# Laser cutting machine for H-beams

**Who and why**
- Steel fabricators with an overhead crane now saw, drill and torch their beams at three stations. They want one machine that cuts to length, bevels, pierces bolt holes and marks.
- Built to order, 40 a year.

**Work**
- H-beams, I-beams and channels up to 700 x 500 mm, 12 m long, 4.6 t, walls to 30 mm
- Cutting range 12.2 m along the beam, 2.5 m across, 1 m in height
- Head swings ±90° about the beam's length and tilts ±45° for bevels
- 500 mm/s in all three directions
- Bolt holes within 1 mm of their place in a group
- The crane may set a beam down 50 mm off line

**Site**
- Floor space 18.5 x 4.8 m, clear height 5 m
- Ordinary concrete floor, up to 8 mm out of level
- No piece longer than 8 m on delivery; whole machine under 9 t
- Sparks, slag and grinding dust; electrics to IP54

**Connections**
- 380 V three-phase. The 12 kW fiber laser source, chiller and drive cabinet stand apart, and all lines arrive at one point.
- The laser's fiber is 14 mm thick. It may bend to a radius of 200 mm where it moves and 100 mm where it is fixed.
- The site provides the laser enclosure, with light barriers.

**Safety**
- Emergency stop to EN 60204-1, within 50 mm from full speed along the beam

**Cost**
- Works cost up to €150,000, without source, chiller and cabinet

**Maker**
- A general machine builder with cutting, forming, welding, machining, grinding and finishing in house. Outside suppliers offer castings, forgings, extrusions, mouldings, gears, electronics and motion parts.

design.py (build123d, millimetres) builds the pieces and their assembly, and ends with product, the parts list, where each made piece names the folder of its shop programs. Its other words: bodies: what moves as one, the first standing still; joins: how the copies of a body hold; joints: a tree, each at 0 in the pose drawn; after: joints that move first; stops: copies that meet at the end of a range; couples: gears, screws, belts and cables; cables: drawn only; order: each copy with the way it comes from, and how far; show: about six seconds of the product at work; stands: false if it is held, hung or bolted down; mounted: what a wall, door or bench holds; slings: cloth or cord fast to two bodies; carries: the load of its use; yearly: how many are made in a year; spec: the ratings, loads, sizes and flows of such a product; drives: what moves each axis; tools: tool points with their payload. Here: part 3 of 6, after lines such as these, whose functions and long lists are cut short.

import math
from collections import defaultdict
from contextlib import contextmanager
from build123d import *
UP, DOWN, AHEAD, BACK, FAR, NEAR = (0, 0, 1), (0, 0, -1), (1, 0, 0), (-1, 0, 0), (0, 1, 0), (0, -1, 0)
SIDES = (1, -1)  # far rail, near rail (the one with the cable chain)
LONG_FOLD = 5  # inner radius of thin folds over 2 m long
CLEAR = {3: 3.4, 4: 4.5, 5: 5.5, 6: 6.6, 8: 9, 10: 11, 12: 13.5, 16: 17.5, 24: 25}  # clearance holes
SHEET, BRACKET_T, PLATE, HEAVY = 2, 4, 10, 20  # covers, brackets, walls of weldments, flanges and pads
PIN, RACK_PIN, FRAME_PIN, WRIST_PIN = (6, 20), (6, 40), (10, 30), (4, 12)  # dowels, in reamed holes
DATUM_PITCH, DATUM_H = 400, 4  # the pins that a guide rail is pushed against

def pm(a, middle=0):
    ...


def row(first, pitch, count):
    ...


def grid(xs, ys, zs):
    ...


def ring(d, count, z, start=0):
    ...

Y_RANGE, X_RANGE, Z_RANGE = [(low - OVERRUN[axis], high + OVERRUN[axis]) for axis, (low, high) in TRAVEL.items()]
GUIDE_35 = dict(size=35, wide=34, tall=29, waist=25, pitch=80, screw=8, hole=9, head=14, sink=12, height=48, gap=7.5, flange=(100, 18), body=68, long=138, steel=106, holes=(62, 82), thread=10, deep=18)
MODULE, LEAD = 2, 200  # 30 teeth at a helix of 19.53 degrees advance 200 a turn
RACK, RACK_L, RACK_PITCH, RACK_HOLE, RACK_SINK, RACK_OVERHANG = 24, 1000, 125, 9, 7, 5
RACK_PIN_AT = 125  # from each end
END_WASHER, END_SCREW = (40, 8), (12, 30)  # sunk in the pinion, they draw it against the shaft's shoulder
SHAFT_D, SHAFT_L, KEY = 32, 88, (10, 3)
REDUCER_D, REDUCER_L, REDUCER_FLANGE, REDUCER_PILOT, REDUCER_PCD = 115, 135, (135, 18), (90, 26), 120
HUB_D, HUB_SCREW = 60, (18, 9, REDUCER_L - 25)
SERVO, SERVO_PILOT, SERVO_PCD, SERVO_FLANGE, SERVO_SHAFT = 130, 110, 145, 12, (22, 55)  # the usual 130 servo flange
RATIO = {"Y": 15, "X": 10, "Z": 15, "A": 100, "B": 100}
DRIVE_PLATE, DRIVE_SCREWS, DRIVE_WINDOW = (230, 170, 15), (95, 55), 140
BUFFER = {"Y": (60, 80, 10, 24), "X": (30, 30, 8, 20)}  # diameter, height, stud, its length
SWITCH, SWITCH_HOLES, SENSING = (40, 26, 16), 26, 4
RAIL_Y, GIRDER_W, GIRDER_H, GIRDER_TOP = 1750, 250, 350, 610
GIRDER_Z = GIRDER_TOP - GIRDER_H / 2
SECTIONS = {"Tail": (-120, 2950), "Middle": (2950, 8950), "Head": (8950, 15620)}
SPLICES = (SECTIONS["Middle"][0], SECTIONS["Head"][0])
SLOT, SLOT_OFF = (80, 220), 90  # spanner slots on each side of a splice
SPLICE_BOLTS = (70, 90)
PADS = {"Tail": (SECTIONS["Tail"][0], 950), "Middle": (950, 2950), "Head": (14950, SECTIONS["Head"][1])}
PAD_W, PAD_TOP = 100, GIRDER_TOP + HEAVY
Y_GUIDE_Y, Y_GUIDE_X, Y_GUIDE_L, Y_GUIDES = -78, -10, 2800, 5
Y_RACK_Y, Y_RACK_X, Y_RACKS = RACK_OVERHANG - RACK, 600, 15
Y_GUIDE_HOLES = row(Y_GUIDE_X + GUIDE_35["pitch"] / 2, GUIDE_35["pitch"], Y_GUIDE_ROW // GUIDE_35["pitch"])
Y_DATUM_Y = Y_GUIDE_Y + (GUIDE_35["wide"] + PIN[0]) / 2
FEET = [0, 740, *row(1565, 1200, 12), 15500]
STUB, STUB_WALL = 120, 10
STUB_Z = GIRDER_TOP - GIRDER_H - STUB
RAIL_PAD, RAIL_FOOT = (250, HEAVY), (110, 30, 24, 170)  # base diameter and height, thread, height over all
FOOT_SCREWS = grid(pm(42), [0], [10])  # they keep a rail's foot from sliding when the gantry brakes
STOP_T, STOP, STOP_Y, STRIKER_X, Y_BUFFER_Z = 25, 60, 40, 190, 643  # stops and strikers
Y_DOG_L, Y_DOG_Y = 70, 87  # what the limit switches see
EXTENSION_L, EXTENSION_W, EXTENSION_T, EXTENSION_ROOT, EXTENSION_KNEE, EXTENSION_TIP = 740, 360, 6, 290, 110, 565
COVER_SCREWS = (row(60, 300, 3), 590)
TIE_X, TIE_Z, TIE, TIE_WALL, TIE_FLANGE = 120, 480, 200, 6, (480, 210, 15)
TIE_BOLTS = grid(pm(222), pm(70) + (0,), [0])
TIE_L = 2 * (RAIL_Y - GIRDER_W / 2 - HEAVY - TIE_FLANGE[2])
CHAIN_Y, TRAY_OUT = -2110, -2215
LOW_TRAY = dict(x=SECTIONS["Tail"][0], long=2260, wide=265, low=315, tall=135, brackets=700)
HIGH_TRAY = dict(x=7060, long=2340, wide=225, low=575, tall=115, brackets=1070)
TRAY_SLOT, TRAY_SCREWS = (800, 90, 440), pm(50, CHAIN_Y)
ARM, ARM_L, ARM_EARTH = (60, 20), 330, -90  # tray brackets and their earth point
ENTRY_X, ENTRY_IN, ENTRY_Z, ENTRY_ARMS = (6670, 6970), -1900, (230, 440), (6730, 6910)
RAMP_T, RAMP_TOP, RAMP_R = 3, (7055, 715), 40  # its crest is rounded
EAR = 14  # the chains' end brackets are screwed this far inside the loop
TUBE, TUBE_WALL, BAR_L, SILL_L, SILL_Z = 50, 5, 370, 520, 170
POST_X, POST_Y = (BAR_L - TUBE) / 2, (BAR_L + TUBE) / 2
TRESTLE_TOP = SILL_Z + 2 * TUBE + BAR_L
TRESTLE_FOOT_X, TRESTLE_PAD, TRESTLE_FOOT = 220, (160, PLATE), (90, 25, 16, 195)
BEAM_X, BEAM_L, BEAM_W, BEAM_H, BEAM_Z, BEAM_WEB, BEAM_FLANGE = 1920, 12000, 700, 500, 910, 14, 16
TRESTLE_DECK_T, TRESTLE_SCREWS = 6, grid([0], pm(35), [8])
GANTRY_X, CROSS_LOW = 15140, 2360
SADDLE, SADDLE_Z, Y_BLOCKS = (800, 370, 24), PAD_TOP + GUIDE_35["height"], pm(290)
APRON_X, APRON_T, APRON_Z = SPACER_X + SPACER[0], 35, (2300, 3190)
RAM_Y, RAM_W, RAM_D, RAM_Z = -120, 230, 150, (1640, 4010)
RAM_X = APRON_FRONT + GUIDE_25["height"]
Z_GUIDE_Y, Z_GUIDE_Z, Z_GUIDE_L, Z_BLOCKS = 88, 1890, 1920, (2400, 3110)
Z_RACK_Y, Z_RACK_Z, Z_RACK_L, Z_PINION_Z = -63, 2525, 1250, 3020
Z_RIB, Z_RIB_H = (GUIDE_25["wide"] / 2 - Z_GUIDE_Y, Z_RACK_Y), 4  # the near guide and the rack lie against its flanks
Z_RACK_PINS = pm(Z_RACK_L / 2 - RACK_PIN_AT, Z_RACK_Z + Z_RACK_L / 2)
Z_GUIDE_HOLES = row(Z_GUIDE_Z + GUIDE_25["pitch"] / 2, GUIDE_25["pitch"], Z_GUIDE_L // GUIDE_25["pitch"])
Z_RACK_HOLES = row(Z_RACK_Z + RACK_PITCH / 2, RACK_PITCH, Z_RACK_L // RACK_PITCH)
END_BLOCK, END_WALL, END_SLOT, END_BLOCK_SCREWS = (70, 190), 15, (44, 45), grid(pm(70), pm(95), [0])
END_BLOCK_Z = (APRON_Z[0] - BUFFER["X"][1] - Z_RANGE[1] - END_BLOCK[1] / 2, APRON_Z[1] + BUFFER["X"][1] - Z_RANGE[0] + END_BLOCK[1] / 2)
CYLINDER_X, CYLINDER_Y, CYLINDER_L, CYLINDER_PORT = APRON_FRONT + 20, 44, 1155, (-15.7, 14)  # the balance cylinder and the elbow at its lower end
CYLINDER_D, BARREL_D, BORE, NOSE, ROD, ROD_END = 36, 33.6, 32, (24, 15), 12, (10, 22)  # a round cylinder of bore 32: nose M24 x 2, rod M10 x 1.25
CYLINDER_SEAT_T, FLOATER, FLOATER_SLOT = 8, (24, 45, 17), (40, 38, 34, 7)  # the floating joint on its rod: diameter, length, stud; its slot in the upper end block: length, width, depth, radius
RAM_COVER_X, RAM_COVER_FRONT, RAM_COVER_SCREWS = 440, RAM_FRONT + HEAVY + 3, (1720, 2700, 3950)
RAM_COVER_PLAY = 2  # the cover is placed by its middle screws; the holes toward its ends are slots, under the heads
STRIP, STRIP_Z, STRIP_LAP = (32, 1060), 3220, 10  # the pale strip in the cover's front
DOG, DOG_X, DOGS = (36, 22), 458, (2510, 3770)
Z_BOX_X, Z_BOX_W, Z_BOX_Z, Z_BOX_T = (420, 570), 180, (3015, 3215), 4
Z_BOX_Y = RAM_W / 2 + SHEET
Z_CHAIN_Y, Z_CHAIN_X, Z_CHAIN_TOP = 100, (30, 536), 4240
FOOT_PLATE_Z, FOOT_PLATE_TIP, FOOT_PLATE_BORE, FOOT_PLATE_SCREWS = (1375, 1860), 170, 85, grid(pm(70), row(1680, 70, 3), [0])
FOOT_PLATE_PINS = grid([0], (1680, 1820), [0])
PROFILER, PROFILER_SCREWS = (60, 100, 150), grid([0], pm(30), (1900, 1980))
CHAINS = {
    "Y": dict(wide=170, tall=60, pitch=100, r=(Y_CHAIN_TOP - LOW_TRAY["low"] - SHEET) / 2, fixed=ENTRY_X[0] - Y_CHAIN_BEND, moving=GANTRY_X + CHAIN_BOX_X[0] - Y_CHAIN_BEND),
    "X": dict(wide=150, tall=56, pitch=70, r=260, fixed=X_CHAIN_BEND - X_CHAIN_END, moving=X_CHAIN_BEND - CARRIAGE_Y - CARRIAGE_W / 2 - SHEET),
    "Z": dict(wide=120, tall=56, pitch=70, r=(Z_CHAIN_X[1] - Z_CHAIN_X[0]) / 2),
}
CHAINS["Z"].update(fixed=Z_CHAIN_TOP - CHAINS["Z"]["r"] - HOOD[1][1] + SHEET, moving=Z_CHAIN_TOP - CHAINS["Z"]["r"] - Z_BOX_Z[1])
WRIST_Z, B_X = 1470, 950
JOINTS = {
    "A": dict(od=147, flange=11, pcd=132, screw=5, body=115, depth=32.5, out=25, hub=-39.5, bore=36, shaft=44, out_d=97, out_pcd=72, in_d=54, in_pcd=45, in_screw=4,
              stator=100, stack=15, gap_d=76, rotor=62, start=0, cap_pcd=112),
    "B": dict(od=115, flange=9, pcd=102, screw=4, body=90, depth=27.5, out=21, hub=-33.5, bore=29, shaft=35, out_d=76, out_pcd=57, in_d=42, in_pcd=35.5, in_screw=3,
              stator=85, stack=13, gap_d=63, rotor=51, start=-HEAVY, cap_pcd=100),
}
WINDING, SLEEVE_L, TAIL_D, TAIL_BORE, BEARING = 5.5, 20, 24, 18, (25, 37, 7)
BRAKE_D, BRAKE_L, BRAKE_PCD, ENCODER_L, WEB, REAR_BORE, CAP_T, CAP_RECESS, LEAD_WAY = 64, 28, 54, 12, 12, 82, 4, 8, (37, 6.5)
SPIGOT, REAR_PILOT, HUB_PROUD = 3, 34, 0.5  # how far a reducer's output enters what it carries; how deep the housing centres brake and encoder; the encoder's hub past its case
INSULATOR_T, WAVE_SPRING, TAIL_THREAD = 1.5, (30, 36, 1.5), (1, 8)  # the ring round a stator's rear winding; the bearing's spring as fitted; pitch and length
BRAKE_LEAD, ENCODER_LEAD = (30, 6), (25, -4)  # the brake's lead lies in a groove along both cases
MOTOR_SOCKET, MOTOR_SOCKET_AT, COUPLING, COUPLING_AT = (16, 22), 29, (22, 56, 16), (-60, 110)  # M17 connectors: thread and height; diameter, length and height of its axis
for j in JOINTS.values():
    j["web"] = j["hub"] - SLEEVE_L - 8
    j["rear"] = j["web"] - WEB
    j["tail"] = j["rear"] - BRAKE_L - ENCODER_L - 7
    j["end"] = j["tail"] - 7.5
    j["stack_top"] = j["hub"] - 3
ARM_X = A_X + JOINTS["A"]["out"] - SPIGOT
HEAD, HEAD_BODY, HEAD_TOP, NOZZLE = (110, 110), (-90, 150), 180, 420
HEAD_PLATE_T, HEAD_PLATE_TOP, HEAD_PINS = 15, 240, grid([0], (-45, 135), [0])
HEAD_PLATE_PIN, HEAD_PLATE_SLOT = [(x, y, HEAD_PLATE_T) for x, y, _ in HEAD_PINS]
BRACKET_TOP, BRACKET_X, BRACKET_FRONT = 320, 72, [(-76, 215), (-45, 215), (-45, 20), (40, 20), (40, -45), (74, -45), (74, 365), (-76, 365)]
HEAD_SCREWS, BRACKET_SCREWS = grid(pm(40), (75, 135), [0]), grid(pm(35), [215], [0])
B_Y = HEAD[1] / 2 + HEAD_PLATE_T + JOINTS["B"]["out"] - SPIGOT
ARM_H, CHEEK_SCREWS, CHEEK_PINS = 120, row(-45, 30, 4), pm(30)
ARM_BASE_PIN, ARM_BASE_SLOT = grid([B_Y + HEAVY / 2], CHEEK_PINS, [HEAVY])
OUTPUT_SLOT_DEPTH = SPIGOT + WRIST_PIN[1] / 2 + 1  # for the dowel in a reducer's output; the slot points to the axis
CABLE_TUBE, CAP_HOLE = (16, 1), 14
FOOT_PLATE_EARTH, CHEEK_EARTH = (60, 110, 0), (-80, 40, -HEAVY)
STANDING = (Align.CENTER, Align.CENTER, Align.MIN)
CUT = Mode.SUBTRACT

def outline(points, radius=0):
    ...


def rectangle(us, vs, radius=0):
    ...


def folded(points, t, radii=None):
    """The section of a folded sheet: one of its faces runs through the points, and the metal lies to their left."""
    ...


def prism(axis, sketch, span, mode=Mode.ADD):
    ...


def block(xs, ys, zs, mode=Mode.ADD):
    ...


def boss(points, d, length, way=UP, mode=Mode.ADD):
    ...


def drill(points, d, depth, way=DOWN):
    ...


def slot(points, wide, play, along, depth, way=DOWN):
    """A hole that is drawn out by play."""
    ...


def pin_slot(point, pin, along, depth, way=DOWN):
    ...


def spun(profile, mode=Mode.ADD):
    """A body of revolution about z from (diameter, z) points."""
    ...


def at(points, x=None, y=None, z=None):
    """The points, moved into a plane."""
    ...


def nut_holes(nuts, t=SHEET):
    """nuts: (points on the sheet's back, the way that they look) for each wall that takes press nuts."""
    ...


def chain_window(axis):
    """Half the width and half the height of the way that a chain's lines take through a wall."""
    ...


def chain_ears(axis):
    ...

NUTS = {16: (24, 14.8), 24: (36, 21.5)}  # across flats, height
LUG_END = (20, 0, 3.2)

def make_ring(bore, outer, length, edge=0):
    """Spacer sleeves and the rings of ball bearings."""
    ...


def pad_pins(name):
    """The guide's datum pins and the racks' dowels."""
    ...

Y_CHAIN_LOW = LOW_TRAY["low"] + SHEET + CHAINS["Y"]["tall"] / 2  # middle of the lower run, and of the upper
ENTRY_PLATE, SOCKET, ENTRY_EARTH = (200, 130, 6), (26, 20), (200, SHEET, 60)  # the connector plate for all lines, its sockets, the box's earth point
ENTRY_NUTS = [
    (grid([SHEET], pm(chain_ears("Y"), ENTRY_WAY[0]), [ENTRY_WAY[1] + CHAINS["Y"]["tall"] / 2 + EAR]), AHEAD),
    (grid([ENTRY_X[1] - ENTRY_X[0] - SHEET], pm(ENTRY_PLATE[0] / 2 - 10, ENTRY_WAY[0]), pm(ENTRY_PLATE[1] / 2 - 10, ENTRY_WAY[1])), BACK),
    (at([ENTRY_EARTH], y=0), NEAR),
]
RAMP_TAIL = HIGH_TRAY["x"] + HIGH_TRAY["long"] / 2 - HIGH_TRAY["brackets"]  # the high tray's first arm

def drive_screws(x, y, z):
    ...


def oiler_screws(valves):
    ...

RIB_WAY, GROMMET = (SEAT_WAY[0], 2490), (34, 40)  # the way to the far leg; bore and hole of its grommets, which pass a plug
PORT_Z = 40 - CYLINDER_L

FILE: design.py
def make_cylinder_body():
    """The shoulder of its nose is z = 0. Air comes in at the bottom and lifts the ram; the top breathes through a silencer."""
    cap, end = 30, -CYLINDER_L
    with BuildPart() as body:
        spun([(0, end), (CYLINDER_D, end), (CYLINDER_D, end + cap), (BARREL_D, end + cap), (BARREL_D, -cap), (CYLINDER_D, -cap), (CYLINDER_D, 0), (NOSE[0], 0), (NOSE[0], NOSE[1]),
              (ROD + 0.1, NOSE[1]), (ROD + 0.1, -cap), (BORE + 0.1, -cap), (BORE + 0.1, end + 20), (0, end + 20)])
        boss([(*CYLINDER_PORT, PORT_Z)], 9.5, 35, DOWN)
        boss([(0, CYLINDER_D / 2 - 2, -cap / 2)], 10, 8, FAR)
    return body.part


FLOATER_Z = END_BLOCK_Z[1] - END_BLOCK[1] / 2 + FLOATER_SLOT[0] - APRON_Z[1]
ROD_NUT = FLOATER_Z - FLOATER[1] - 5
ROD_TOP = ROD_NUT - 1 + ROD_END[1]


def make_cylinder_rod():
    piston = -50 - Z_RANGE[1]
    with BuildPart() as rod:
        boss([(0, 0, piston)], ROD, ROD_TOP - ROD_END[1] - piston)
        boss([(0, 0, ROD_TOP)], *ROD_END, DOWN)
        boss([(0, 0, piston)], BORE, 25, DOWN)
    return rod.part


def make_floating_joint():
    """Its shoulder is z = 0. The ball inside lets the rod stand 0.75 off centre and 5 degrees askew."""
    d, long, stud = FLOATER
    with BuildPart() as joint:
        boss([(0, 0, 0)], d, long - 20, DOWN)
        with BuildSketch():
            RegularPolygon(8.5, 6, major_radius=False)
        extrude(amount=-long)
        boss([(0, 0, 0)], ROD_END[0], stud)
        drill([(0, 0, -long)], ROD_END[0], 19, UP)
    return joint.part


# ---------------------------------------------------------------- ram
Z_BOX_SCREWS = grid(pm(45, sum(Z_BOX_X) / 2 + 10), [0], (Z_BOX_Z[0] - 16, Z_BOX_Z[1] + 16))
RAM_WAY = (sum(Z_BOX_X) / 2, Z_BOX_Z[0] + 70)
COVER_HOLES = [(sum(Z_BOX_X) / 2, z) for z in RAM_COVER_SCREWS]
CONDUIT, CONDUIT_AT = 50, (sum(Z_BOX_X) / 2 + 15, Z_BOX_Y + 110)
FITTING, FITTING_SCREWS = (62, 30, 4), grid([0], pm(38), [0])  # the conduit's end fittings: diameter, length, flange
Z_BOX_WAY = (Z_CHAIN_X[1] - CHAINS["Z"]["tall"] / 2, Z_CHAIN_Y - RAM_Y - Z_BOX_Y)
Z_BOX_FLANGE, Z_COVER_SCREWS, SLIT = (Z_BOX_W - SHEET - Z_BOX_T, 30), (pm(45, sum(Z_BOX_X) / 2), 20), 16  # the lines are laid in through the slits
Z_TOP_NUTS = [
    (grid([Z_BOX_WAY[0] - CHAINS["Z"]["tall"] / 2 - EAR], pm(chain_ears("Z"), Z_BOX_WAY[1]), [-Z_BOX_T]), DOWN),
    (grid(Z_COVER_SCREWS[0], Z_BOX_FLANGE[:1], [-Z_COVER_SCREWS[1]]), NEAR),
]
Z_FLOOR_NUTS = [([(CONDUIT_AT[0], CONDUIT_AT[1] - Z_BOX_Y + y, Z_BOX_T) for _, y, _ in FITTING_SCREWS], UP), (grid(Z_COVER_SCREWS[0], Z_BOX_FLANGE[:1], Z_COVER_SCREWS[1:]), NEAR)]
Z_COVER_HOLES = grid(Z_COVER_SCREWS[0], [Z_BOX_W], (Z_BOX_Z[0] + Z_COVER_SCREWS[1], Z_BOX_Z[1] - Z_COVER_SCREWS[1]))
BRACKET_NUTS = [(at(FITTING_SCREWS, z=BRACKET_TOP - BRACKET_T), DOWN)]


def ram_pins():
    """The rack's dowels in the back, and the foot plate's in the front."""
    return [(0, Z_RACK_Y + RACK_HOLE, z - RAM_Z[0]) for z in Z_RACK_PINS] + [(RAM_D - PLATE, y, z - RAM_Z[0]) for y, z, _ in FOOT_PLATE_PINS]


def make_ram_tube():
    """x = 0 is its back, z = 0 its lower end."""
    low, half = RAM_Z[0], RAM_W / 2
    back = lambda points: [(0, y, z - low) for y, z in points]
    with BuildPart() as ram:
        prism("Z", rectangle((0, RAM_D), pm(half), 6), (0, RAM_Z[1] - low))
        prism("Z", rectangle((PLATE, RAM_D - PLATE), pm(half - PLATE), 6), (0, RAM_Z[1] - low), CUT)
        block((-Z_RIB_H, 0), Z_RIB, (Z_GUIDE_Z - low, Z_GUIDE_Z + Z_GUIDE_L - low))
        drill(back([(y, z) for y in pm(Z_GUIDE_Y) for z in Z_GUIDE_HOLES] + [(Z_RACK_Y + RACK_HOLE, z) for z in Z_RACK_HOLES]), 6, PLATE, AHEAD)
        drill(ram_pins(), PIN[0], PLATE, AHEAD)
        drill(back([(y, z + u) for z in END_BLOCK_Z for u, y, _ in END_BLOCK_SCREWS]), 8, PLATE, AHEAD)
        drill(back([(y, z) for _, y, z in PROFILER_SCREWS]), CLEAR[5], PLATE, AHEAD)
        drill([(RAM_D, y, z - low) for y, z, _ in FOOT_PLATE_SCREWS], 8, PLATE, BACK)
        drill([(x - RAM_X, -half, z - low) for x, z in COVER_HOLES], 5, RAM_W, FAR)
        drill([(DOG_X - RAM_X, -half, z - low) for z in DOGS], 6, PLATE, FAR)
        drill([(x - RAM_X, half, z - low) for x, _, z in Z_BOX_SCREWS], 6, PLATE, NEAR)
        drill([(RAM_WAY[0] - RAM_X, half, RAM_WAY[1] - low)], GROMMET[1], PLATE, NEAR)
    return ram.part


def make_end_block(upper):
    """Ends the ram's travel. It lies with its hollow side, z = 0, on the ram; x points up."""
    (deep, tall), (long, wide, floor, radius) = END_BLOCK, FLOATER_SLOT
    with BuildPart() as end:
        block(pm(tall / 2), pm(RAM_W / 2), (-deep, 0))
        prism("Z", rectangle((-10 if upper else 25 - tall / 2, tall / 2 - 25), pm(RAM_W / 2 - 35), 12), (END_WALL - deep, 0), CUT)
        drill(END_BLOCK_SCREWS, CLEAR[8], deep)
        if upper:  # the balance cylinder's floating joint
            prism("Z", rectangle((-tall, long - tall / 2), pm(wide / 2, -CYLINDER_Y), radius), (-floor, 0), CUT)
            drill([(long - tall / 2, -CYLINDER_Y, CYLINDER_X - RAM_X)], ROD_END[0], FLOATER[2] + 4, AHEAD)
        else:  # the cylinder dips in here
            block(pm(tall / 2), pm(END_SLOT[0] / 2, -CYLINDER_Y), (-END_SLOT[1], 0), CUT)
    return end.part


def make_ram_cover():
    half, top, gap = RAM_W / 2 + SHEET, RAM_Z[1] + SHEET + 1, LONG_FOLD + SHEET + 1
    with BuildPart() as cover:
        prism("Z", folded([(RAM_COVER_X, -half), (RAM_COVER_FRONT, -half), (RAM_COVER_FRONT, half), (RAM_COVER_X, half)], SHEET, (LONG_FOLD, LONG_FOLD)), (RAM_Z[0], top - gap))
        prism("Y", folded([(RAM_COVER_FRONT, top - 30), (RAM_COVER_FRONT, top), (RAM_X, top)], SHEET), pm(half - gap))
        lower, middle, upper = [(x, -half, z) for x, z in COVER_HOLES]
        drill([middle], CLEAR[5], 2 * half, FAR)
        slot([lower, upper], CLEAR[5], RAM_COVER_PLAY, UP, 2 * half, FAR)
        drill([(DOG_X, -half, DOGS[0])], CLEAR[6], SHEET, FAR)
        slot([(DOG_X, -half, DOGS[1])], CLEAR[6], RAM_COVER_PLAY, UP, SHEET, FAR)
        drill(at(Z_BOX_SCREWS, y=half), CLEAR[6], SHEET, NEAR)
        drill([(RAM_WAY[0], half, RAM_WAY[1])], GROMMET[1], SHEET, NEAR)
        prism("X", rectangle(pm(STRIP[0] / 2), pm(STRIP[1] / 2, STRIP_Z), 5), (RAM_COVER_FRONT - SHEET, RAM_COVER_FRONT), CUT)
    return cover.part


def make_ram_strip():
    """Closes the slot in the ram's cover from inside."""
    with BuildPart() as strip:
        prism("X", rectangle(pm(STRIP[0] / 2 + STRIP_LAP), pm(STRIP[1] / 2 + STRIP_LAP), 5), (-SHEET, 0))
    return strip.part


def make_dog():
    d, length = DOG
    with BuildPart() as dog:
        spun([(CLEAR[6], 0), (d, 0), (d, length - 2), (d - 4, length), (12, length), (12, length - 8), (CLEAR[6], length - 8)])
    return dog.part


def make_grommet(bore, hole, wall):
    """Goes in with its small lip first, toward -z."""
    with BuildPart() as grommet:
        spun([(bore, -2), (hole + 1.5, -2), (hole + 1.5, 0), (hole, 0), (hole, wall), (hole + 4, wall), (hole + 4, wall + 2), (bore, wall + 2)])
    return grommet.part


def make_z_box():
    """Half of the cover over the lines between the Z chain and the conduit, about the box's middle. y = 0 lies on the ram's cover."""
    wide, tall = Z_BOX_X[1] - Z_BOX_X[0], Z_BOX_Z[1] - Z_BOX_Z[0]
    with BuildPart() as box:
        prism("Z", folded([(wide / 2, 0), (wide / 2, Z_BOX_W), (0.25, Z_BOX_W)], SHEET), pm(tall / 2))
        drill(grid([Z_COVER_SCREWS[0][1] - sum(Z_BOX_X) / 2], [Z_BOX_W], pm(tall / 2 - Z_COVER_SCREWS[1])), CLEAR[5], SHEET, NEAR)
    return box.part


def make_z_box_end(upper):
    """z = 0 is its outer face; its lip turns outward and lies on y = 0, and its flange takes the cover."""
    t, way, (out, flange) = Z_BOX_T, 1 if upper else -1, Z_BOX_FLANGE
    section = [(0, way * 28), (0, -way * t), (out, -way * t), (out, -way * flange)]
    x, y = Z_BOX_WAY if upper else (CONDUIT_AT[0], CONDUIT_AT[1] - Z_BOX_Y)
    with BuildPart() as end:
        prism("X", folded(section[::way], t), (Z_BOX_X[0] + 2 * SHEET, Z_BOX_X[1] - 2 * SHEET))
        drill([(u, 0, way * 16) for u, _, _ in Z_BOX_SCREWS[::2]], CLEAR[6], t, FAR)
        if upper:
            prism("Z", rectangle(pm(chain_window("Z")[1], x), pm(chain_window("Z")[0], y), 5), (-t, 0), CUT)
        else:
            drill([(x, y, 0)], CONDUIT + 1, t, UP)
        block((x, Z_BOX_X[1]), pm(SLIT / 2, y), pm(t), CUT)
        nut_holes(Z_TOP_NUTS if upper else Z_FLOOR_NUTS, t)
    return end.part


def make_conduit_fitting():
    """Grips an end of the conduit; its flange lies on z = 0."""
    d, long, t = FITTING
    with BuildPart() as fitting:
        prism("Z", rectangle(pm(d / 2 + 1), pm(FITTING_SCREWS[1][1] + 9), 12), (0, t))
        Cylinder(d / 2, long, align=STANDING)
        drill([(0, 0, long)], CONDUIT + 0.2, long - 2 * t)
        Hole(CONDUIT / 2 - 3)
        drill(FITTING_SCREWS, CLEAR[5], t, UP)
    return fitting.part


COUPLING_SCREWS = grid(pm(16, COUPLING_AT[0]), COUPLING_AT[1:], [0])
FOOT_PLATE_PIN, FOOT_PLATE_SLOT = [(y, z - WRIST_Z, HEAVY) for y, z, _ in FOOT_PLATE_PINS]

def make_foot_plate():
    """Carries the wrist. The A axis is its z, and y points up."""
    j, (low, top), knee = JOINTS["A"], [z - WRIST_Z for z in FOOT_PLATE_Z], RAM_Z[0] - WRIST_Z
    half = [(FOOT_PLATE_TIP / 2, low), (RAM_W / 2 - 3, knee), (RAM_W / 2 - 3, top)]
    screws = [(y, z - WRIST_Z, HEAVY) for y, z, _ in FOOT_PLATE_SCREWS]
    with BuildPart() as plate:
        prism("Z", outline(half + [(-x, y) for x, y in half[::-1]], 8), (0, HEAVY))
        drill([(0, 0, HEAVY)], j["od"] + 0.1, CAP_RECESS)  # takes the cap, and centres the housing behind it
        drill([(0, 0, HEAVY)], FOOT_PLATE_BORE, HEAVY)
        drill(ring(j["cap_pcd"], 6, HEAVY), CLEAR[6], HEAVY)
        drill(screws, CLEAR[8], HEAVY)
        drill(screws, 15, 9)
        drill([FOOT_PLATE_PIN], PIN[0], HEAVY)
        pin_slot(FOOT_PLATE_SLOT, PIN, FAR, HEAVY)
        drill([FOOT_PLATE_EARTH], 5, 12, UP)
        drill(COUPLING_SCREWS, 4, 10, UP)
    return plate.part


def make_profiler():
    """Looks down through the ram's open end. Its back is x = 0."""
    deep, wide, tall = PROFILER
    z = PROFILER_SCREWS[0][2]
    with BuildPart() as profiler:
        prism("X", outline([(-wide / 2, z - 40), (0, z - 40), (wide / 2, z - 15), (wide / 2, z - 40 + tall), (-wide / 2, z - 40 + tall)], 4), (0, deep))
        boss([(deep / 2, 0, z - 40 + tall)], 16, 18)  # socket
        drill([(deep / 2, -wide / 4, z - 40)], 24, 3, UP)  # the laser's window
        drill(PROFILER_SCREWS, 5, 10, AHEAD)
    return profiler.part


# ---------------------------------------------------------------- wrist
def make_wave_housing(j):
    with BuildPart() as case:
        boss([(0, 0, -j["depth"])], j["body"], j["depth"] + j["out"] - SPIGOT - 1)
        chamfer(case.edges().filter_by(GeomType.CIRCLE), 0.8)
        Cylinder(j["od"] / 2, j["flange"], align=STANDING)
        drill(ring(j["pcd"], 12, j["flange"], 15), CLEAR[j["screw"]], j["flange"])
        drill([(0, 0, 2.2)], j["out_d"] + 0.2, j["out"], UP)  # the output turns in here, on its crossed rollers
        Hole(j["shaft"] / 2 + 0.1)
    return case.part


def output_pin(j, z):
    """Clocks what a reducer's output carries."""
    return ring(j["out_pcd"], 1, z, 15)


def output_slot(j):
    """Takes that dowel, in the face z = 0 of what is carried."""
    spot = output_pin(j, 0)[0]
    pin_slot(spot, WRIST_PIN, spot, OUTPUT_SLOT_DEPTH, UP)


def make_wave_output(j):
    with BuildPart() as disc:
        boss([(0, 0, 2.3)], j["out_d"], j["out"] - 2.3)
        chamfer(disc.edges().filter_by(GeomType.CIRCLE), 0.5)
        drill(ring(j["out_pcd"], 12, j["out"]), j["screw"], 3 * j["screw"])
        drill(output_pin(j, j["out"]), WRIST_PIN[0], WRIST_PIN[1] / 2 + 1)
        Hole(j["shaft"] / 2 + 0.1)
    return disc.part


def make_wave_input(j):
    with BuildPart() as shaft:
        boss([(0, 0, j["hub"])], j["in_d"], -j["depth"] - 0.2 - j["hub"])
        chamfer(shaft.edges().filter_by(GeomType.CIRCLE), 0.4)
        boss([(0, 0, j["hub"])], j["shaft"], j["out"] - 1 - j["hub"])
        drill(ring(j["in_pcd"], 6, j["hub"]), j["in_screw"], 5.7, UP)
        Hole(j["bore"] / 2)
    return shaft.part


def make_frameless_stator(j):
    low = j["stack_top"] - j["stack"]
    with BuildPart() as stator:
        boss([(0, 0, low)], j["stator"], j["stack"])
        chamfer(stator.edges().filter_by(GeomType.CIRCLE), 0.4)
        boss([(0, 0, low - WINDING)], j["stator"] - 5, j["stack"] + 2 * WINDING)  # end windings
        drill([(0, 0, low - WINDING)], j["gap_d"], j["stack"] + 2 * WINDING, UP)
        with Locations((0, 0, low + j["stack"] / 2)), PolarLocations(j["gap_d"] / 2, 18):
            Box(2.4, 1.2, j["stack"] + 2 * WINDING, mode=CUT)
    return stator.part


def make_insulator(j):
    """Lines the housing round the rear winding, and is the stator's shoulder"""
    return make_ring(j["stator"] - 1 - 2 * INSULATOR_T, j["stator"] - 1, j["stack_top"] - j["stack"] - j["web"])


def make_wave_spring():
    """Three waves, drawn 0.2 into the ring that they press."""
    (bore, outer, tall), t, half = WAVE_SPRING, 0.3, 11
    with BuildSketch() as wave:
        with BuildLine():
            for z in (0, t):
                Polyline((-outer, z), (-half, z))
                Spline((-half, z), (0, z + tall + 0.2 - t), (half, z), tangents=((1, 0), (1, 0)))
                Polyline((half, z), (outer, z))
            for y in pm(outer):
                Line((y, 0), (y, t))
        make_face()
    with BuildPart() as third:
        prism("X", wave.sketch, (0, outer))
        prism("Z", outline([(0, 0), *[p[:2] for p in ring(4 * outer, 3, 0, 60)[::2]]]), (0, 2 * tall), Mode.INTERSECT)
        add(make_ring(bore, outer, 2 * tall), mode=Mode.INTERSECT)
    with BuildPart() as spring:
        with PolarLocations(0, 3):
            add(third.part)
    return spring.part


def make_frameless_rotor(j):
    outer = j["gap_d"] - 1.2
    with BuildPart() as rotor:
        boss([(0, 0, j["stack_top"] + 2)], outer, j["stack"] + 4, DOWN)
        Hole(j["rotor"] / 2)
        chamfer(rotor.edges().filter_by(GeomType.CIRCLE), 0.4)
        with Locations((0, 0, j["stack_top"] - j["stack"] / 2)), PolarLocations(outer / 2, 20):  # between the magnets
            Box(4, 0.5, j["stack"] + 4, mode=CUT)
    return rotor.part


def sleeve_profile(j):
    """(diameter, z) from the reducer's end to the tail, outside; and the same inside.
    The nut on the tail clamps encoder, brake, spacer and bearing against the shoulder: 4 kN, which carry five times the brake's torque."""
    hub, back, seat, end = j["hub"], j["hub"] - SLEEVE_L, j["rotor"] - 0.03, j["tail"]
    journal, step = BEARING[0] + 0.01, j["web"] - BEARING[2] - 1
    outside = [(j["rotor"] + 4, hub + 3), (j["rotor"] + 4, hub - 1), (seat, hub - 1), (seat, back + 0.5), (seat - 1, back), (28, back), (28, j["web"]), (journal, j["web"]),
               (journal, step + 0.5), (TAIL_D, step), (TAIL_D, end + 0.5), (TAIL_D - 1, end)]
    inside = [(j["in_d"] + 1, hub + 3), (j["in_d"] + 0.03, hub + 2.5), (j["in_d"] + 0.03, hub), (TAIL_BORE, hub), (TAIL_BORE, end)]
    return outside, inside


def make_rotor_sleeve(j):
    outside, inside = sleeve_profile(j)
    with BuildPart() as sleeve:
        spun(outside + inside[::-1])
        drill(ring(j["in_pcd"], 6, j["hub"]), CLEAR[j["in_screw"]], SLEEVE_L)
    return sleeve.part


def housing_profile(j):
    """(diameter, z) of the outside; of the motor's room, from the reducer; and of the brake's, from the cap.
    The bearing slides in its seat, on a wave spring, since the reducer's own bearings place the rotor."""
    top, web, end, stack, pilot = j["start"], j["web"], j["end"], j["stack_top"], j["rear"] - REAR_PILOT
    body, stator, seat, case, floor = j["body"] + 0.03, j["stator"] + 0.05, BEARING[1] + 0.02, BRAKE_D + 0.03, web - BEARING[2] - WAVE_SPRING[2]
    outside = [(j["od"] - 2, top), (j["od"], top - 1), (j["od"], end + 1), (j["od"] - 2, end)]
    front = [(body + 1, top), (body, top - 0.5), (body, stack), (stator + 1, stack), (stator, stack - 0.5), (stator, web),
             (seat + 1, web), (seat, web - 0.5), (seat, floor), (33, floor), (33, j["rear"])]
    rear = [(REAR_BORE + 2, end), (REAR_BORE, end + 1), (REAR_BORE, pilot), (case + 1, pilot), (case, pilot + 0.5), (case, j["rear"]), (33, j["rear"])]
    return outside, front, rear


def make_joint_housing(j):
    outside, front, rear = housing_profile(j)
    with BuildPart() as housing:
        spun(outside + rear + front[-2::-1])
        drill(ring(j["pcd"], 12, j["start"], 15), j["screw"], 14)
        drill(ring(j["cap_pcd"], 6, j["end"]), 6, 16, UP)
        drill(ring(BRAKE_PCD, 3, j["rear"], 60), 4, WEB, UP)
        drill([(LEAD_WAY[0], 0, j["web"])], LEAD_WAY[1], WEB + REAR_PILOT)  # the motor's leads
    return housing.part


def make_motor_socket():
    """Takes power, brake and encoder of a wrist joint. Its shoulder is z = 0."""
    thread, tall = MOTOR_SOCKET
    with BuildPart() as socket:
        spun([(0, -10), (thread, -10), (thread, 0), (21, 0), (21, 12), (17, 12), (17, tall), (13, tall), (13, tall - 2), (0, tall - 2)])
    return socket.part


def make_coupling():
    """Where B's own lead, which runs through the hollow A axis, is plugged to its cable. It lies on z = 0."""
    d, long, z = COUPLING
    with BuildPart() as coupling:
        boss([(0, -long / 2, z)], d, long, FAR)
        block(pm(21), pm(8), (0, 4))
        block(pm(8), pm(8), (0, z))
        drill([(x - COUPLING_AT[0], 0, 4) for x, _, _ in COUPLING_SCREWS], CLEAR[4], 4)
    return coupling.part


def make_joint_cap(j):
    with BuildPart() as cap:
        Cylinder(j["od"] / 2 - 0.5, CAP_T, align=STANDING)
        drill(ring(j["cap_pcd"], 6, CAP_T), CLEAR[6], CAP_T)
        drill([(MOTOR_SOCKET_AT, 0, CAP_T)], MOTOR_SOCKET[0] + 0.5, CAP_T)
        if j is JOINTS["A"]:
            drill([(0, 0, CAP_T)], CAP_HOLE, CAP_T)  # B's lead
    return cap.part


def make_hollow_stator(length):
    """The fixed part of a hollow-shaft brake or encoder; its mounting face is z = 0."""
    with BuildPart() as case:
        boss([(0, 0, 0)], BRAKE_D, length, DOWN)
        chamfer(case.edges().filter_by(GeomType.CIRCLE), 0.8)
        spun([(0, 0), (30.4, 0), (30.4, -2.8), (46.4, -2.8), (46.4, -8.2), (30.4, -8.2), (30.4, -length), (0, -length)], CUT)
        drill(ring(BRAKE_PCD, 3, 0, 60), CLEAR[4], length)
        drill([(*BRAKE_LEAD, 0)], 4, length)
    return case.part


def make_hollow_rotor(length):
    with BuildPart() as disc:
        boss([(0, 0, 0)], 30, length, DOWN)
        boss([(0, 0, -3)], 46, 5, DOWN)
        Hole(TAIL_D / 2 + 0.015)
    return disc.part


def make_arm_base():
    """A's output is let into its face z = 0; x points to B's side."""
    j = JOINTS["A"]
    with BuildPart() as base:
        prism("Z", rectangle((-ARM_H / 2, B_Y + HEAVY), pm(ARM_H / 2), 6), (0, HEAVY))
        drill([(0, 0, 0)], j["out_d"] + 0.03, SPIGOT, UP)
        drill([(0, 0, HEAVY)], CABLE_TUBE[0] + 0.05, HEAVY)
        output_slot(j)
        drill([ARM_BASE_PIN], PIN[0], HEAVY)
        pin_slot(ARM_BASE_SLOT, PIN, FAR, HEAVY)
        drill(ring(j["out_pcd"], 12, HEAVY), CLEAR[j["screw"]], HEAVY)
        drill(grid([B_Y + HEAVY / 2], CHEEK_SCREWS, [HEAVY]), CLEAR[6], HEAVY)
    return base.part


def cheek_pins():
    return grid([ARM_X + HEAVY - B_X], CHEEK_PINS, [-HEAVY / 2])


def make_arm_cheek():
    """The B axis is its z, and its face toward the head is z = 0; x points away from the ram."""
    j, root = JOINTS["B"], ARM_X + HEAVY - B_X
    with BuildPart() as cheek:
        with BuildSketch():
            Circle(ARM_H / 2)
            with Locations((root / 2, 0)):
                Rectangle(-root, ARM_H)
        extrude(amount=-HEAVY)
        drill([(0, 0, 0)], j["body"] + 0.03, HEAVY)
        drill(ring(j["pcd"], 12, 0, 15), CLEAR[j["screw"]], HEAVY)
        drill([(root + 55, 0, 0)], 40, HEAVY)  # B's cable
        drill([CHEEK_EARTH], 5, 12, UP)
        drill(grid([root], CHEEK_SCREWS, [-HEAVY / 2]), 6, 20, AHEAD)
        drill(cheek_pins(), PIN[0], PIN[1] / 2 + 2, AHEAD)
    return cheek.part


CABLE_TUBE_L = HEAVY + JOINTS["A"]["out"] - SPIGOT - JOINTS["A"]["end"] - 4


def make_cable_tube():
    """Lines the spinning bore of A."""
    return make_ring(CABLE_TUBE[0] - 2 * CABLE_TUBE[1], CABLE_TUBE[0], CABLE_TUBE_L)


def make_head_plate():
    """B's output is let into its face z = 0; y points up."""
    j, t = JOINTS["B"], HEAD_PLATE_T
    with BuildPart() as plate:
        prism("Z", rectangle(pm(HEAD[0] / 2), (-HEAD[0] / 2, HEAD_PLATE_TOP), 10), (0, t))
        drill([(0, 0, 0)], j["out_d"] + 0.03, SPIGOT, UP)
        drill(ring(j["out_pcd"], 12, t), CLEAR[j["screw"]], t)
        drill(ring(j["out_pcd"], 12, t), 8, 4.5)
        output_slot(j)
        drill(at(HEAD_SCREWS, z=t), CLEAR[6], t)
        drill([HEAD_PLATE_PIN], PIN[0], t)
        pin_slot(HEAD_PLATE_SLOT, PIN, FAR, t)
        drill(at(BRACKET_SCREWS, z=t), 6, t)
    return plate.part


def make_cutting_head():
    """The B axis is its y, and the nozzle points down; its mounting face looks to +y."""
    x, y, (low, top) = HEAD[0] / 2, HEAD[1] / 2, HEAD_BODY
    glasses = low - 65
    with BuildPart() as head:
        prism("Z", rectangle(pm(x), pm(y), 8), HEAD_BODY)  # focusing module and collimator
        prism("Z", rectangle(pm(x - 12), pm(y - 12), 8), (glasses, low))  # the cover glasses
        for z in (glasses + 15, glasses + 40, top - 50):  # their drawers
            block((0, x + 4 if z > 0 else x - 8), pm(28), pm(8, z))
        spun([(0, -NOZZLE), (5, -NOZZLE), (16, 22 - NOZZLE), (16, 30 - NOZZLE), (28, 30 - NOZZLE), (28, 52 - NOZZLE), (32, 52 - NOZZLE),
              (40, glasses - 65), (48, glasses - 65), (52, glasses - 15), (66, glasses - 15), (66, glasses), (0, glasses)])  # nozzle, ceramic ring, sensor
        spun([(0, top), (70, top), (70, HEAD_TOP - 10), (44, HEAD_TOP - 10), (44, HEAD_TOP + 20), (30, HEAD_TOP + 20), (30, HEAD_TOP + 55), (0, HEAD_TOP + 55)])  # fiber socket
        block((-40, 40), (-y - 30, -y), (top - 130, top))  # its electronics
        boss([(u, -y - 15, top) for u in row(-27, 18, 4)], 14, 20)  # gas, water in and out, signals
        drill([(u, y, z) for u, z, _ in HEAD_SCREWS], 6, 14, NEAR)
        drill([(u, y, z) for u, z, _ in HEAD_PINS], PIN[0], PIN[1] / 2, NEAR)
    return head.part


def make_conduit_bracket():
    """Stands on the head plate and holds the conduit over the fiber socket."""
    t, y = BRACKET_T, HEAD[1] / 2 + HEAD_PLATE_T + BRACKET_T
    with BuildPart() as bracket:
        prism("X", folded([(y, BRACKET_SCREWS[0][1] - 15), (y, BRACKET_TOP), (-y - 2, BRACKET_TOP), (-y - 2, BRACKET_FRONT[0][1])], t), pm(BRACKET_X))
        drill([(0, 0, BRACKET_TOP)], CONDUIT + 1, t)
        nut_holes(BRACKET_NUTS, t)
        block((-BRACKET_X, 0), pm(SLIT / 2), (BRACKET_TOP - t, BRACKET_TOP), CUT)
        drill([(x, y, z) for x, z, _ in BRACKET_SCREWS], CLEAR[6], t, NEAR)
    return bracket.part


def make_bracket_front():
    """Shields the fiber's plug and the head plate; the cover glasses' drawers come out below it."""
    with BuildPart() as front:
        prism("X", outline(BRACKET_FRONT, 5), (0, SHEET))
    return front.part


# ---------------------------------------------------------------- fitting: where each copy goes, in which order, and from where
# Every screw that travels with the gantry, and each rack's and guide's, goes in with medium thread-locker
# Each weldment is painted as a whole before anything is screwed to it; its press nuts and hinges are painted with it, their threads and pins masked
PLACES, BODIES, JOINS, ORDER, GROUPS = defaultdict(list), defaultdict(list, frame=[]), [], [], []
JOINT_LIST, COUPLES, STOPS, MOTORS, EARTHS = [], [], [], defaultdict(list), {}
bench = dict(frame=Location(), body="frame", steps=ORDER)


@contextmanager
def working(**state):
    before = dict(bench)
    bench.update(state)
    yield
    bench.update(before)


def within(place):
    """Places count from here on."""
    return working(frame=bench["frame"] * place)


def facing(point, z, x):
    return Plane(point, x_dir=x, z_dir=z).location


def point_of(point):
    return [round(v, 3) for v in (bench["frame"] * Pos(point)).position]


def way_of(way):
    return [round(a - b, 3) + 0 for a, b in zip(point_of(way), point_of((0, 0, 0)))]


def step(copies, path):
    """path: the moves that would take the copies away again."""
    moves = [way_of(move) for move in path]
    travel = math.hypot(*moves[0])
    bench["steps"].append({"put": copies, **({"path": moves} if len(moves) > 1 else {"from": [v / travel for v in moves[0]], "travel": travel})})


def copy_of(piece, place, body=None):
    PLACES[piece].append(bench["frame"] * (place if isinstance(place, Location) else Pos(place)))
    name = f"{piece}-{len(PLACES[piece])}"
    BODIES[body or bench["body"]].append(name)
    return name


def put(piece, places, *path):
    """Copies that don't touch each other, in one step."""
    names = [copy_of(piece, place) for place in places]
    step(names, path or [(0, 0, 400)])
    return names


def put_unit(parts, place, *path):
    """The parts of one bought unit, as (piece, body)."""
    names = [copy_of(piece, place, body) for piece, body in parts]
    step(names, path)
    return names


@contextmanager
def aside(name, *path):
    """Built on the bench, then put in as one."""
    name = f"{name} {1 + sum(group.startswith(name) for group in GROUPS)}"
    GROUPS.append(name)
    steps = []
    with working(steps=steps):
        yield
    bench["steps"].append({"group": name, "steps": steps})
    step(["@" + name], path)


def join(how, these, those):
    JOINS.extend([a, b, how] for a in these for b in those)
    return these


def weld(these, *those):
    return join("weld", these, sum(those, []))


def screws(d, length, points, way=UP, kind="screw"):
    """points: where the heads bear; way: where they look."""
    return put(f"M{d}x{length} {kind}", [Plane(p, z_dir=way).location for p in points], Vector(way) * (length + 10))


def buttons(d, length, points, way=UP):
    return screws(d, length, points, way, "button screw")


def dowels(size, points, way, proud, into, *path):
    """Pins that are driven into one copy, until they stand so far out of the points."""
    d, length = size
    places = [Plane(Vector(p) + Vector(way) * (proud - length), z_dir=way).location for p in points]
    join("press", put(f"Dowel {d}x{length}", places, *path or [Vector(way) * (length + 30)]), into)


def put_with_nuts(piece, place, nuts, *path):
    """A sheet whose nuts are pressed in on the bench."""
    if not nuts:
        return put(piece, [place], *path)
    with aside(f"{piece} with nuts", *path or [(0, 0, 400)]), within(place if isinstance(place, Location) else Pos(place)):
        sheet = put(piece, [(0, 0, 0)])
        for points, way in nuts:
            join("press", put("Press nut", [Plane(p, z_dir=way).location for p in points], Vector(way) * 10), sheet)
    return sheet


def hinge(name, on, **more):
    """About the z axis of the place where the fitter is."""
    JOINT_LIST.append({"name": name, "type": "hinge", "on": on, "moves": name, "at": point_of((0, 0, 0)), "axis": way_of(UP), **more})


def fit_guide(guide, length, holes, screw_length, count=1):
    """Along x, standing on z = 0."""
    for x in row(0, length, count):
        put(f"Guide rail {guide['size']}", [(x, 0, 0)], (0, 0, 60))
    screws(guide["screw"], screw_length, grid([x - holes[0] + guide["pitch"] / 2 for x in holes], [0], [guide["tall"] - guide["sink"]]))


def fit_racks(piece, length, count, screw_length):
    """Each is set parallel to its guide with an indicator, screwed down, and pinned through its own holes."""
    racks = [put(piece, [(x, 0, 0)], (0, 0, 60))[0] for x in row(0, length, count)]
    screws(6, screw_length, grid(row(RACK_PITCH / 2, RACK_PITCH, count * length // RACK_PITCH), [RACK_HOLE], [RACK - RACK_SINK]))
    for rack, x in zip(racks, row(length / 2, length, count)):
        dowels(RACK_PIN, grid(pm(length / 2 - RACK_PIN_AT, x), [RACK_HOLE], [RACK]), UP, -1, [rack])
    return racks


def fit_felt(axis, point, way):
    put(f"{axis} felt pinion", [Plane(point, z_dir=way).location], Vector(way) * 40)


def fit_oiler(piece, valves, place):
    with within(place):
        put(piece, [(0, 0, 0)], (0, 0, 50))
        screws(5, 30, grid(pm(oiler_screws(valves)), [0], [16]))


def fit_switch(place, length=25):
    with within(place):
        put("Limit switch", [(0, 0, 0)], (0, 0, 25))
        screws(4, length, grid(pm(SWITCH_HOLES / 2), [0], [SWITCH[2] - 5]))


def fit_earth(name, place, length=10):
    """An earth point of its own, on bare metal."""
    with within(place):
        put("Earth lug", [(0, 0, 0)], (0, 0, 15))
        buttons(5, length, [(0, 0, 1)])
        EARTHS[name] = (Vector(point_of(LUG_END)) - (GANTRY_X, 0, 0), way_of(BACK))


def fit_conduit_end(place):
    with within(place):
        put("Conduit fitting", [(0, 0, 0)], (0, 0, 50))
        buttons(5, 10, at(FITTING_SCREWS, z=FITTING[2]))


def fit_drive(axis, name, rack, turn, socket):
    """Plate, reducer, pinion and servo, on z = 0 with the pinion down. turn: its sense about z for a move forward."""
    base, pinion, rotor, t = bench["body"], f"{name} pinion", f"{name} rotor", DRIVE_PLATE[2]
    with aside(f"{name} drive", (0, 0, 120)):
        put("Drive plate", [(0, 0, 0)])
        _, output, sun = put_unit([(f"Reducer {RATIO[axis]} housing", base), (f"Reducer {RATIO[axis]} output", pinion), (f"Reducer {RATIO[axis]} input", rotor)], (0, 0, t), (0, 0, 120))
        screws(8, 30, ring(REDUCER_PCD, 4, 0, 45), DOWN)
        with working(body=pinion):
            gear = put("Pinion", [(0, 0, t - SHAFT_L)], (0, 0, -70))
            put("End washer", [facing((0, 0, t - SHAFT_L + END_WASHER[1]), DOWN, AHEAD)], (0, 0, -20))
            screws(*END_SCREW, [(0, 0, t - SHAFT_L)], DOWN, "countersunk screw")  # 25 kN, against 3.3 kN of thrust from the helix
        servo = put_unit([(f"{axis} servo stator", base), (f"{axis} servo rotor", rotor)], Pos(0, 0, t + REDUCER_L) * Rot(0, 0, socket), (0, 0, 80))
        with working(body=rotor), within(Pos(0, 0, t)):
            put("M6x20 screw", [facing(HUB_SCREW, FAR, UP)], (0, 100, 0))
        join("clamp", [sun], servo[1:])
        screws(8, 25, ring(SERVO_PCD, 4, t + REDUCER_L + SERVO_FLANGE, 45))
    screws(10, 35, drive_screws(0, 0, t))
    hinge(pinion, base)
    hinge(rotor, base)
    COUPLES.append({"follows": pinion, "drive": axis, "ratio": turn * 360 / LEAD, "between": [gear[0], rack], "unit": True})
    COUPLES.append({"follows": rotor, "drive": pinion, "ratio": RATIO[axis], "between": [sun, output], "unit": True})
    MOTORS[axis].append(servo)


# The rails
def fit_girder(side, name):
    """One welded section on its feet; the frame is the girder's middle on the floor."""
    start, end = SECTIONS[name]
    feet = [x for x in FEET if start < x < end]
    inward, flip = (0, -side, 0), Rot(0 if side > 0 else 180, 0, 0)
    put("Rail floor pad", grid(feet, [0], [0]))
    put("Rail foot", grid(feet, [0], [RAIL_PAD[1]]))
    screws(10, 25, [(x + u, v, RAIL_PAD[1] + z) for x in feet for u, v, z in FOOT_SCREWS])
    put("M24 nut", grid(feet, [0], [STUB_Z - NUTS[24][1]]), (0, 0, 100))
    with aside(f"{name} girder", (0, 0, 900)):
        outer = put(f"{name} girder half", [Pos(start, 0, GIRDER_Z) * flip])
        for x, way in ((end, BACK), (start, AHEAD)):
            plates = put("Splice plate" if x in SPLICES else "Girder end plate", [facing((x, 0, GIRDER_Z), way, FAR)], Vector(way) * -50)
            weld(plates, outer)
        inner = weld(put(f"{name} girder half", [Pos(start, 0, GIRDER_Z) * flip * Rot(180, 0, 0)], Vector(inward) * 200), outer)
        weld(put("Foot bracket", grid(feet, [0], [STUB_Z]), (0, 0, -100)), inner, outer)
        for pad, x in [(pad, x) for pad, x in PAD_STARTS if start <= x < end]:
            Y_PADS[side].append((pad, x, weld(put(f"{pad} rail pad", [Pos(x, 0, GIRDER_TOP + HEAVY / 2) * flip], (0, 0, 50)), inner)))
        if name == "Tail":
            weld(put("Tie seat", [facing((TIE_X, -side * GIRDER_W / 2, TIE_Z), inward, AHEAD)], Vector(inward) * 50), inner)
        if name in Y_STOPS:
            Y_STOP[side] += weld(put("Y stop", [Pos(0, side * STOP_Y, GIRDER_TOP) * Y_STOPS[name]], (0, 0, 50)), outer)
        if name in Y_STOPS and side < 0:
            weld(put("Y dog", [Pos(0, -Y_DOG_Y, GIRDER_TOP) * Y_STOPS[name]], (0, 0, 50)), outer)
        if side < 0:
            weld(put("Tray arm", [(x, -GIRDER_W / 2, z) for x, z in TRAY_ARMS if start < x < end], (0, -50, 0)), outer)
    put("M24 nut", grid(feet, [0], [STUB_Z + STUB_WALL]), (0, 0, 50), (0, -side * 200, 0))
    if start in SPLICES:
        for y in pm(SPLICE_BOLTS[0]):
            out = (0, math.copysign(120, y), 0)
            put("M16x60 bolt", [facing(p, BACK, UP) for p in grid([start - HEAVY], [y], pm(SPLICE_BOLTS[1], GIRDER_Z))], (-95, 0, 0), out)
            put("M16 nut", [facing(p, AHEAD, UP) for p in grid([start + HEAVY], [y], pm(SPLICE_BOLTS[1], GIRDER_Z))], (60, 0, 0), out)
            dowels(FRAME_PIN, [(start, y, GIRDER_Z)], BACK, FRAME_PIN[1] / 2, plates, (-SLOT_OFF, 0, 0), out)


def tray_middles(sizes):
    return row(sizes["x"] + sizes["long"] / 2, sizes["long"], 3)


PAD_STARTS = [("Tail", PADS["Tail"][0]), *[("Middle", x) for x in range(PADS["Middle"][0], PADS["Head"][0], PADS["Middle"][1] - PADS["Middle"][0])], ("Head", PADS["Head"][0])]
Y_STOPS = {
    "Tail": Pos(GANTRY_X + Y_RANGE[0] - STRIKER_X - BUFFER["Y"][1], 0, 0),
    "Head": Pos(GANTRY_X + Y_RANGE[1] + STRIKER_X + BUFFER["Y"][1], 0, 0) * Rot(0, 0, 180),
}
TRAY_ARMS = [(x, tray["low"]) for tray in (LOW_TRAY, HIGH_TRAY) for middle in tray_middles(tray) for x in pm(tray["brackets"], middle)]
TRAY_ARMS += [(x, ENTRY_Z[1] - SHEET) for x in ENTRY_ARMS]
LEG_AT = {side: Pos(GANTRY_X, side * RAIL_Y, 0) * Rot(0, 0, 0 if side > 0 else 180) for side in SIDES}
Y_PADS, Y_STOP, Y_RACK = defaultdict(list), defaultdict(list), {}


def fit_rails():
    for side in SIDES:
        with within(Pos(0, side * RAIL_Y, 0)):
            for name in SECTIONS:
                fit_girder(side, name)
    with within(Pos(TIE_X, 0, TIE_Z)):
        with aside("Tie", (0, 0, 500)):
            first = put("Tie tube", [(-TIE / 2, 0, 0)])
            second = weld(put("Tie tube", [(TIE / 2, 0, 0)], (50, 0, 0)), first)
            for way in (FAR, NEAR):
                weld(put("Tie flange", [facing(Vector(way) * TIE_L / 2, way, AHEAD)], Vector(way) * 50), first, second)
        for side in SIDES:
            screws(12, 30, [(x, side * TIE_L / 2, z) for x, z, _ in TIE_BOLTS], (0, -side, 0))
    for side in SIDES:
        for name, start, pad in Y_PADS[side]:
            datums = [(start + x, side * (RAIL_Y + y), PAD_TOP) for x, y, _ in pad_pins(name) if y == Y_DATUM_Y]
            dowels(PIN, datums, UP, DATUM_H, pad)
        with within(Pos(Y_GUIDE_X, side * (RAIL_Y + Y_GUIDE_Y), PAD_TOP)):
            put("Head guide rail", [(Y_GUIDES * Y_GUIDE_L, 0, 0)], (0, 0, 60))
            fit_guide(GUIDE_35, Y_GUIDE_L, Y_GUIDE_HOLES, 30, Y_GUIDES)
        first = Y_RACK_X if side > 0 else Y_RACK_X + Y_RACKS * RACK_L
        with within(Pos(first, side * (RAIL_Y + Y_RACK_Y), PAD_TOP) * Rot(0, 0, 0 if side > 0 else 180)):
            Y_RACK[side] = fit_racks("Rack", RACK_L, Y_RACKS, 30)[-1 if side > 0 else 0]
        with working(body="gantry"):
            for x in Y_BLOCKS:
                put("Guide block 35", [(GANTRY_X + x, side * (RAIL_Y + Y_GUIDE_Y), PAD_TOP)], (900, 0, 0))
        with within(Pos(SECTIONS["Tail"][0], side * RAIL_Y, 0) * Rot(0, 0, 180)):
            fit_extension("End cover")
        with within(Pos(SECTIONS["Head"][1], side * RAIL_Y, 0)):
            fit_extension("Head end cover")


def fit_extension(cover):
    with aside("Extension", (200, 0, 0)):
        root = put("Extension root", [(0, 0, 0)])
        deck = weld(put("Extension deck", [(0, 0, GIRDER_TOP - EXTENSION_T)], (0, 0, 50)), root)
        cheeks = [weld(put("Extension cheek", [(0, side * (EXTENSION_W - EXTENSION_T) / 2, 0)], (0, side * 50, 0)), root, deck)[0] for side in SIDES]
        weld(put("Extension tip", [(EXTENSION_L - EXTENSION_T, 0, 0)], (50, 0, 0)), deck, cheeks)
    screws(12, 25, grid([PLATE], pm(SPLICE_BOLTS[0]), pm(SPLICE_BOLTS[1], GIRDER_Z)), AHEAD)
    put(cover, [(0, 0, 0)], (0, 0, 250))
    for side in SIDES:
        buttons(5, 10, grid(COVER_SCREWS[0], [side * (EXTENSION_W / 2 + SHEET)], [COVER_SCREWS[1]]), (0, side, 0))


def fit_trays():
    fit_earth("rail", facing((ENTRY_ARMS[1], -RAIL_Y - GIRDER_W / 2 + ARM_EARTH, ENTRY_Z[1] - SHEET - ARM[1]), DOWN, NEAR))
    with aside("Entry box", (0, 0, 300)):
        put_with_nuts("Entry box", (ENTRY_X[0], TRAY_OUT, ENTRY_Z[0]), ENTRY_NUTS)
        fit_earth("entry", Pos(ENTRY_X[0], TRAY_OUT, ENTRY_Z[0]) * facing(ENTRY_EARTH, FAR, BACK), 8)
        with within(facing((ENTRY_X[1], CHAIN_Y, Y_CHAIN_LOW), AHEAD, FAR)):
            put("Supply connector", [(0, 0, 0)], (0, 0, 50))
            buttons(5, 10, grid(pm(ENTRY_PLATE[0] / 2 - 10), pm(ENTRY_PLATE[1] / 2 - 10), [ENTRY_PLATE[2]]))
    buttons(6, 10, grid(ENTRY_ARMS[1:], TRAY_SCREWS, ENTRY_Z[1:]))
    for piece, tray in (("Low tray", LOW_TRAY), ("High tray", HIGH_TRAY)):
        put(piece, grid(tray_middles(tray), [TRAY_OUT], [tray["low"]]), (0, 0, 600))
        arms = [x for middle in tray_middles(tray) for x in pm(tray["brackets"], middle) if x != RAMP_TAIL]
        buttons(6, 10, grid(arms, TRAY_SCREWS, [tray["low"] + SHEET]))
    put("Ramp", [(ENTRY_ARMS[0], CHAIN_Y, ENTRY_Z[1])])
    buttons(6, 12, [(x, y, z + RAMP_T) for x, z in ((ENTRY_ARMS[0], ENTRY_Z[1]), (RAMP_TAIL, HIGH_TRAY["low"] + SHEET)) for y in TRAY_SCREWS])


def fit_trestle(name):
    corners = grid(pm(TRESTLE_FOOT_X), pm(POST_Y), [0])
    put("Trestle floor pad", corners)
    with aside("Trestle", (0, 0, 1000)):
        across = lambda z: [Pos(x, 0, z) * Rot(0, 0, 90) for x in pm(POST_X)]
        lower = put("Trestle bar", across(SILL_Z + TUBE / 2))
        rails = []
        for side in SIDES:
            y = side * POST_Y
            sill = weld(put("Trestle sill", [(0, y, SILL_Z)], (0, side * 50, 0)), lower)
            posts = weld(put("Trestle bar", [Pos(x, y, SILL_Z + TUBE + BAR_L / 2) * Rot(0, 90, 0) for x in pm(POST_X)], (0, 0, 50)), sill)
            rails += weld(put("Trestle bar", [(0, y, TRESTLE_TOP - TUBE / 2)], (0, 0, 50)), posts)
        upper = weld(put("Trestle bar", across(TRESTLE_TOP - TUBE / 2), (0, 0, 100)), rails)
        weld(put("Trestle deck", [(0, 0, TRESTLE_TOP - 2 * TUBE_WALL)], (0, 0, 50)), upper, rails)
        slats = []
        for x, bar in zip(pm(POST_X + (TUBE + PLATE) / 2), upper):
            carrier = weld(put("Slat carrier", [(x, 0, TRESTLE_TOP)], (0, 0, 50)), [bar])
            slats += weld(put("Slat", [(x, 0, BEAM_Z)], (0, 0, 50)), carrier)
        put("M16 nut", at(corners, z=SILL_Z - NUTS[16][1]), (0, 0, -50))
        put("Trestle foot", at(corners, z=TRESTLE_PAD[1]), (0, 0, -100))
    put("M8x16 screw", [(x + u, y + v, TRESTLE_PAD[1] + z) for x, y, _ in corners for u, v, z in TRESTLE_SCREWS], (0, 0, 1000), (-1500, 0, 0))
    fit_earth(name, facing((0, -POST_Y, SILL_Z + TUBE), UP, NEAR))
    return slats
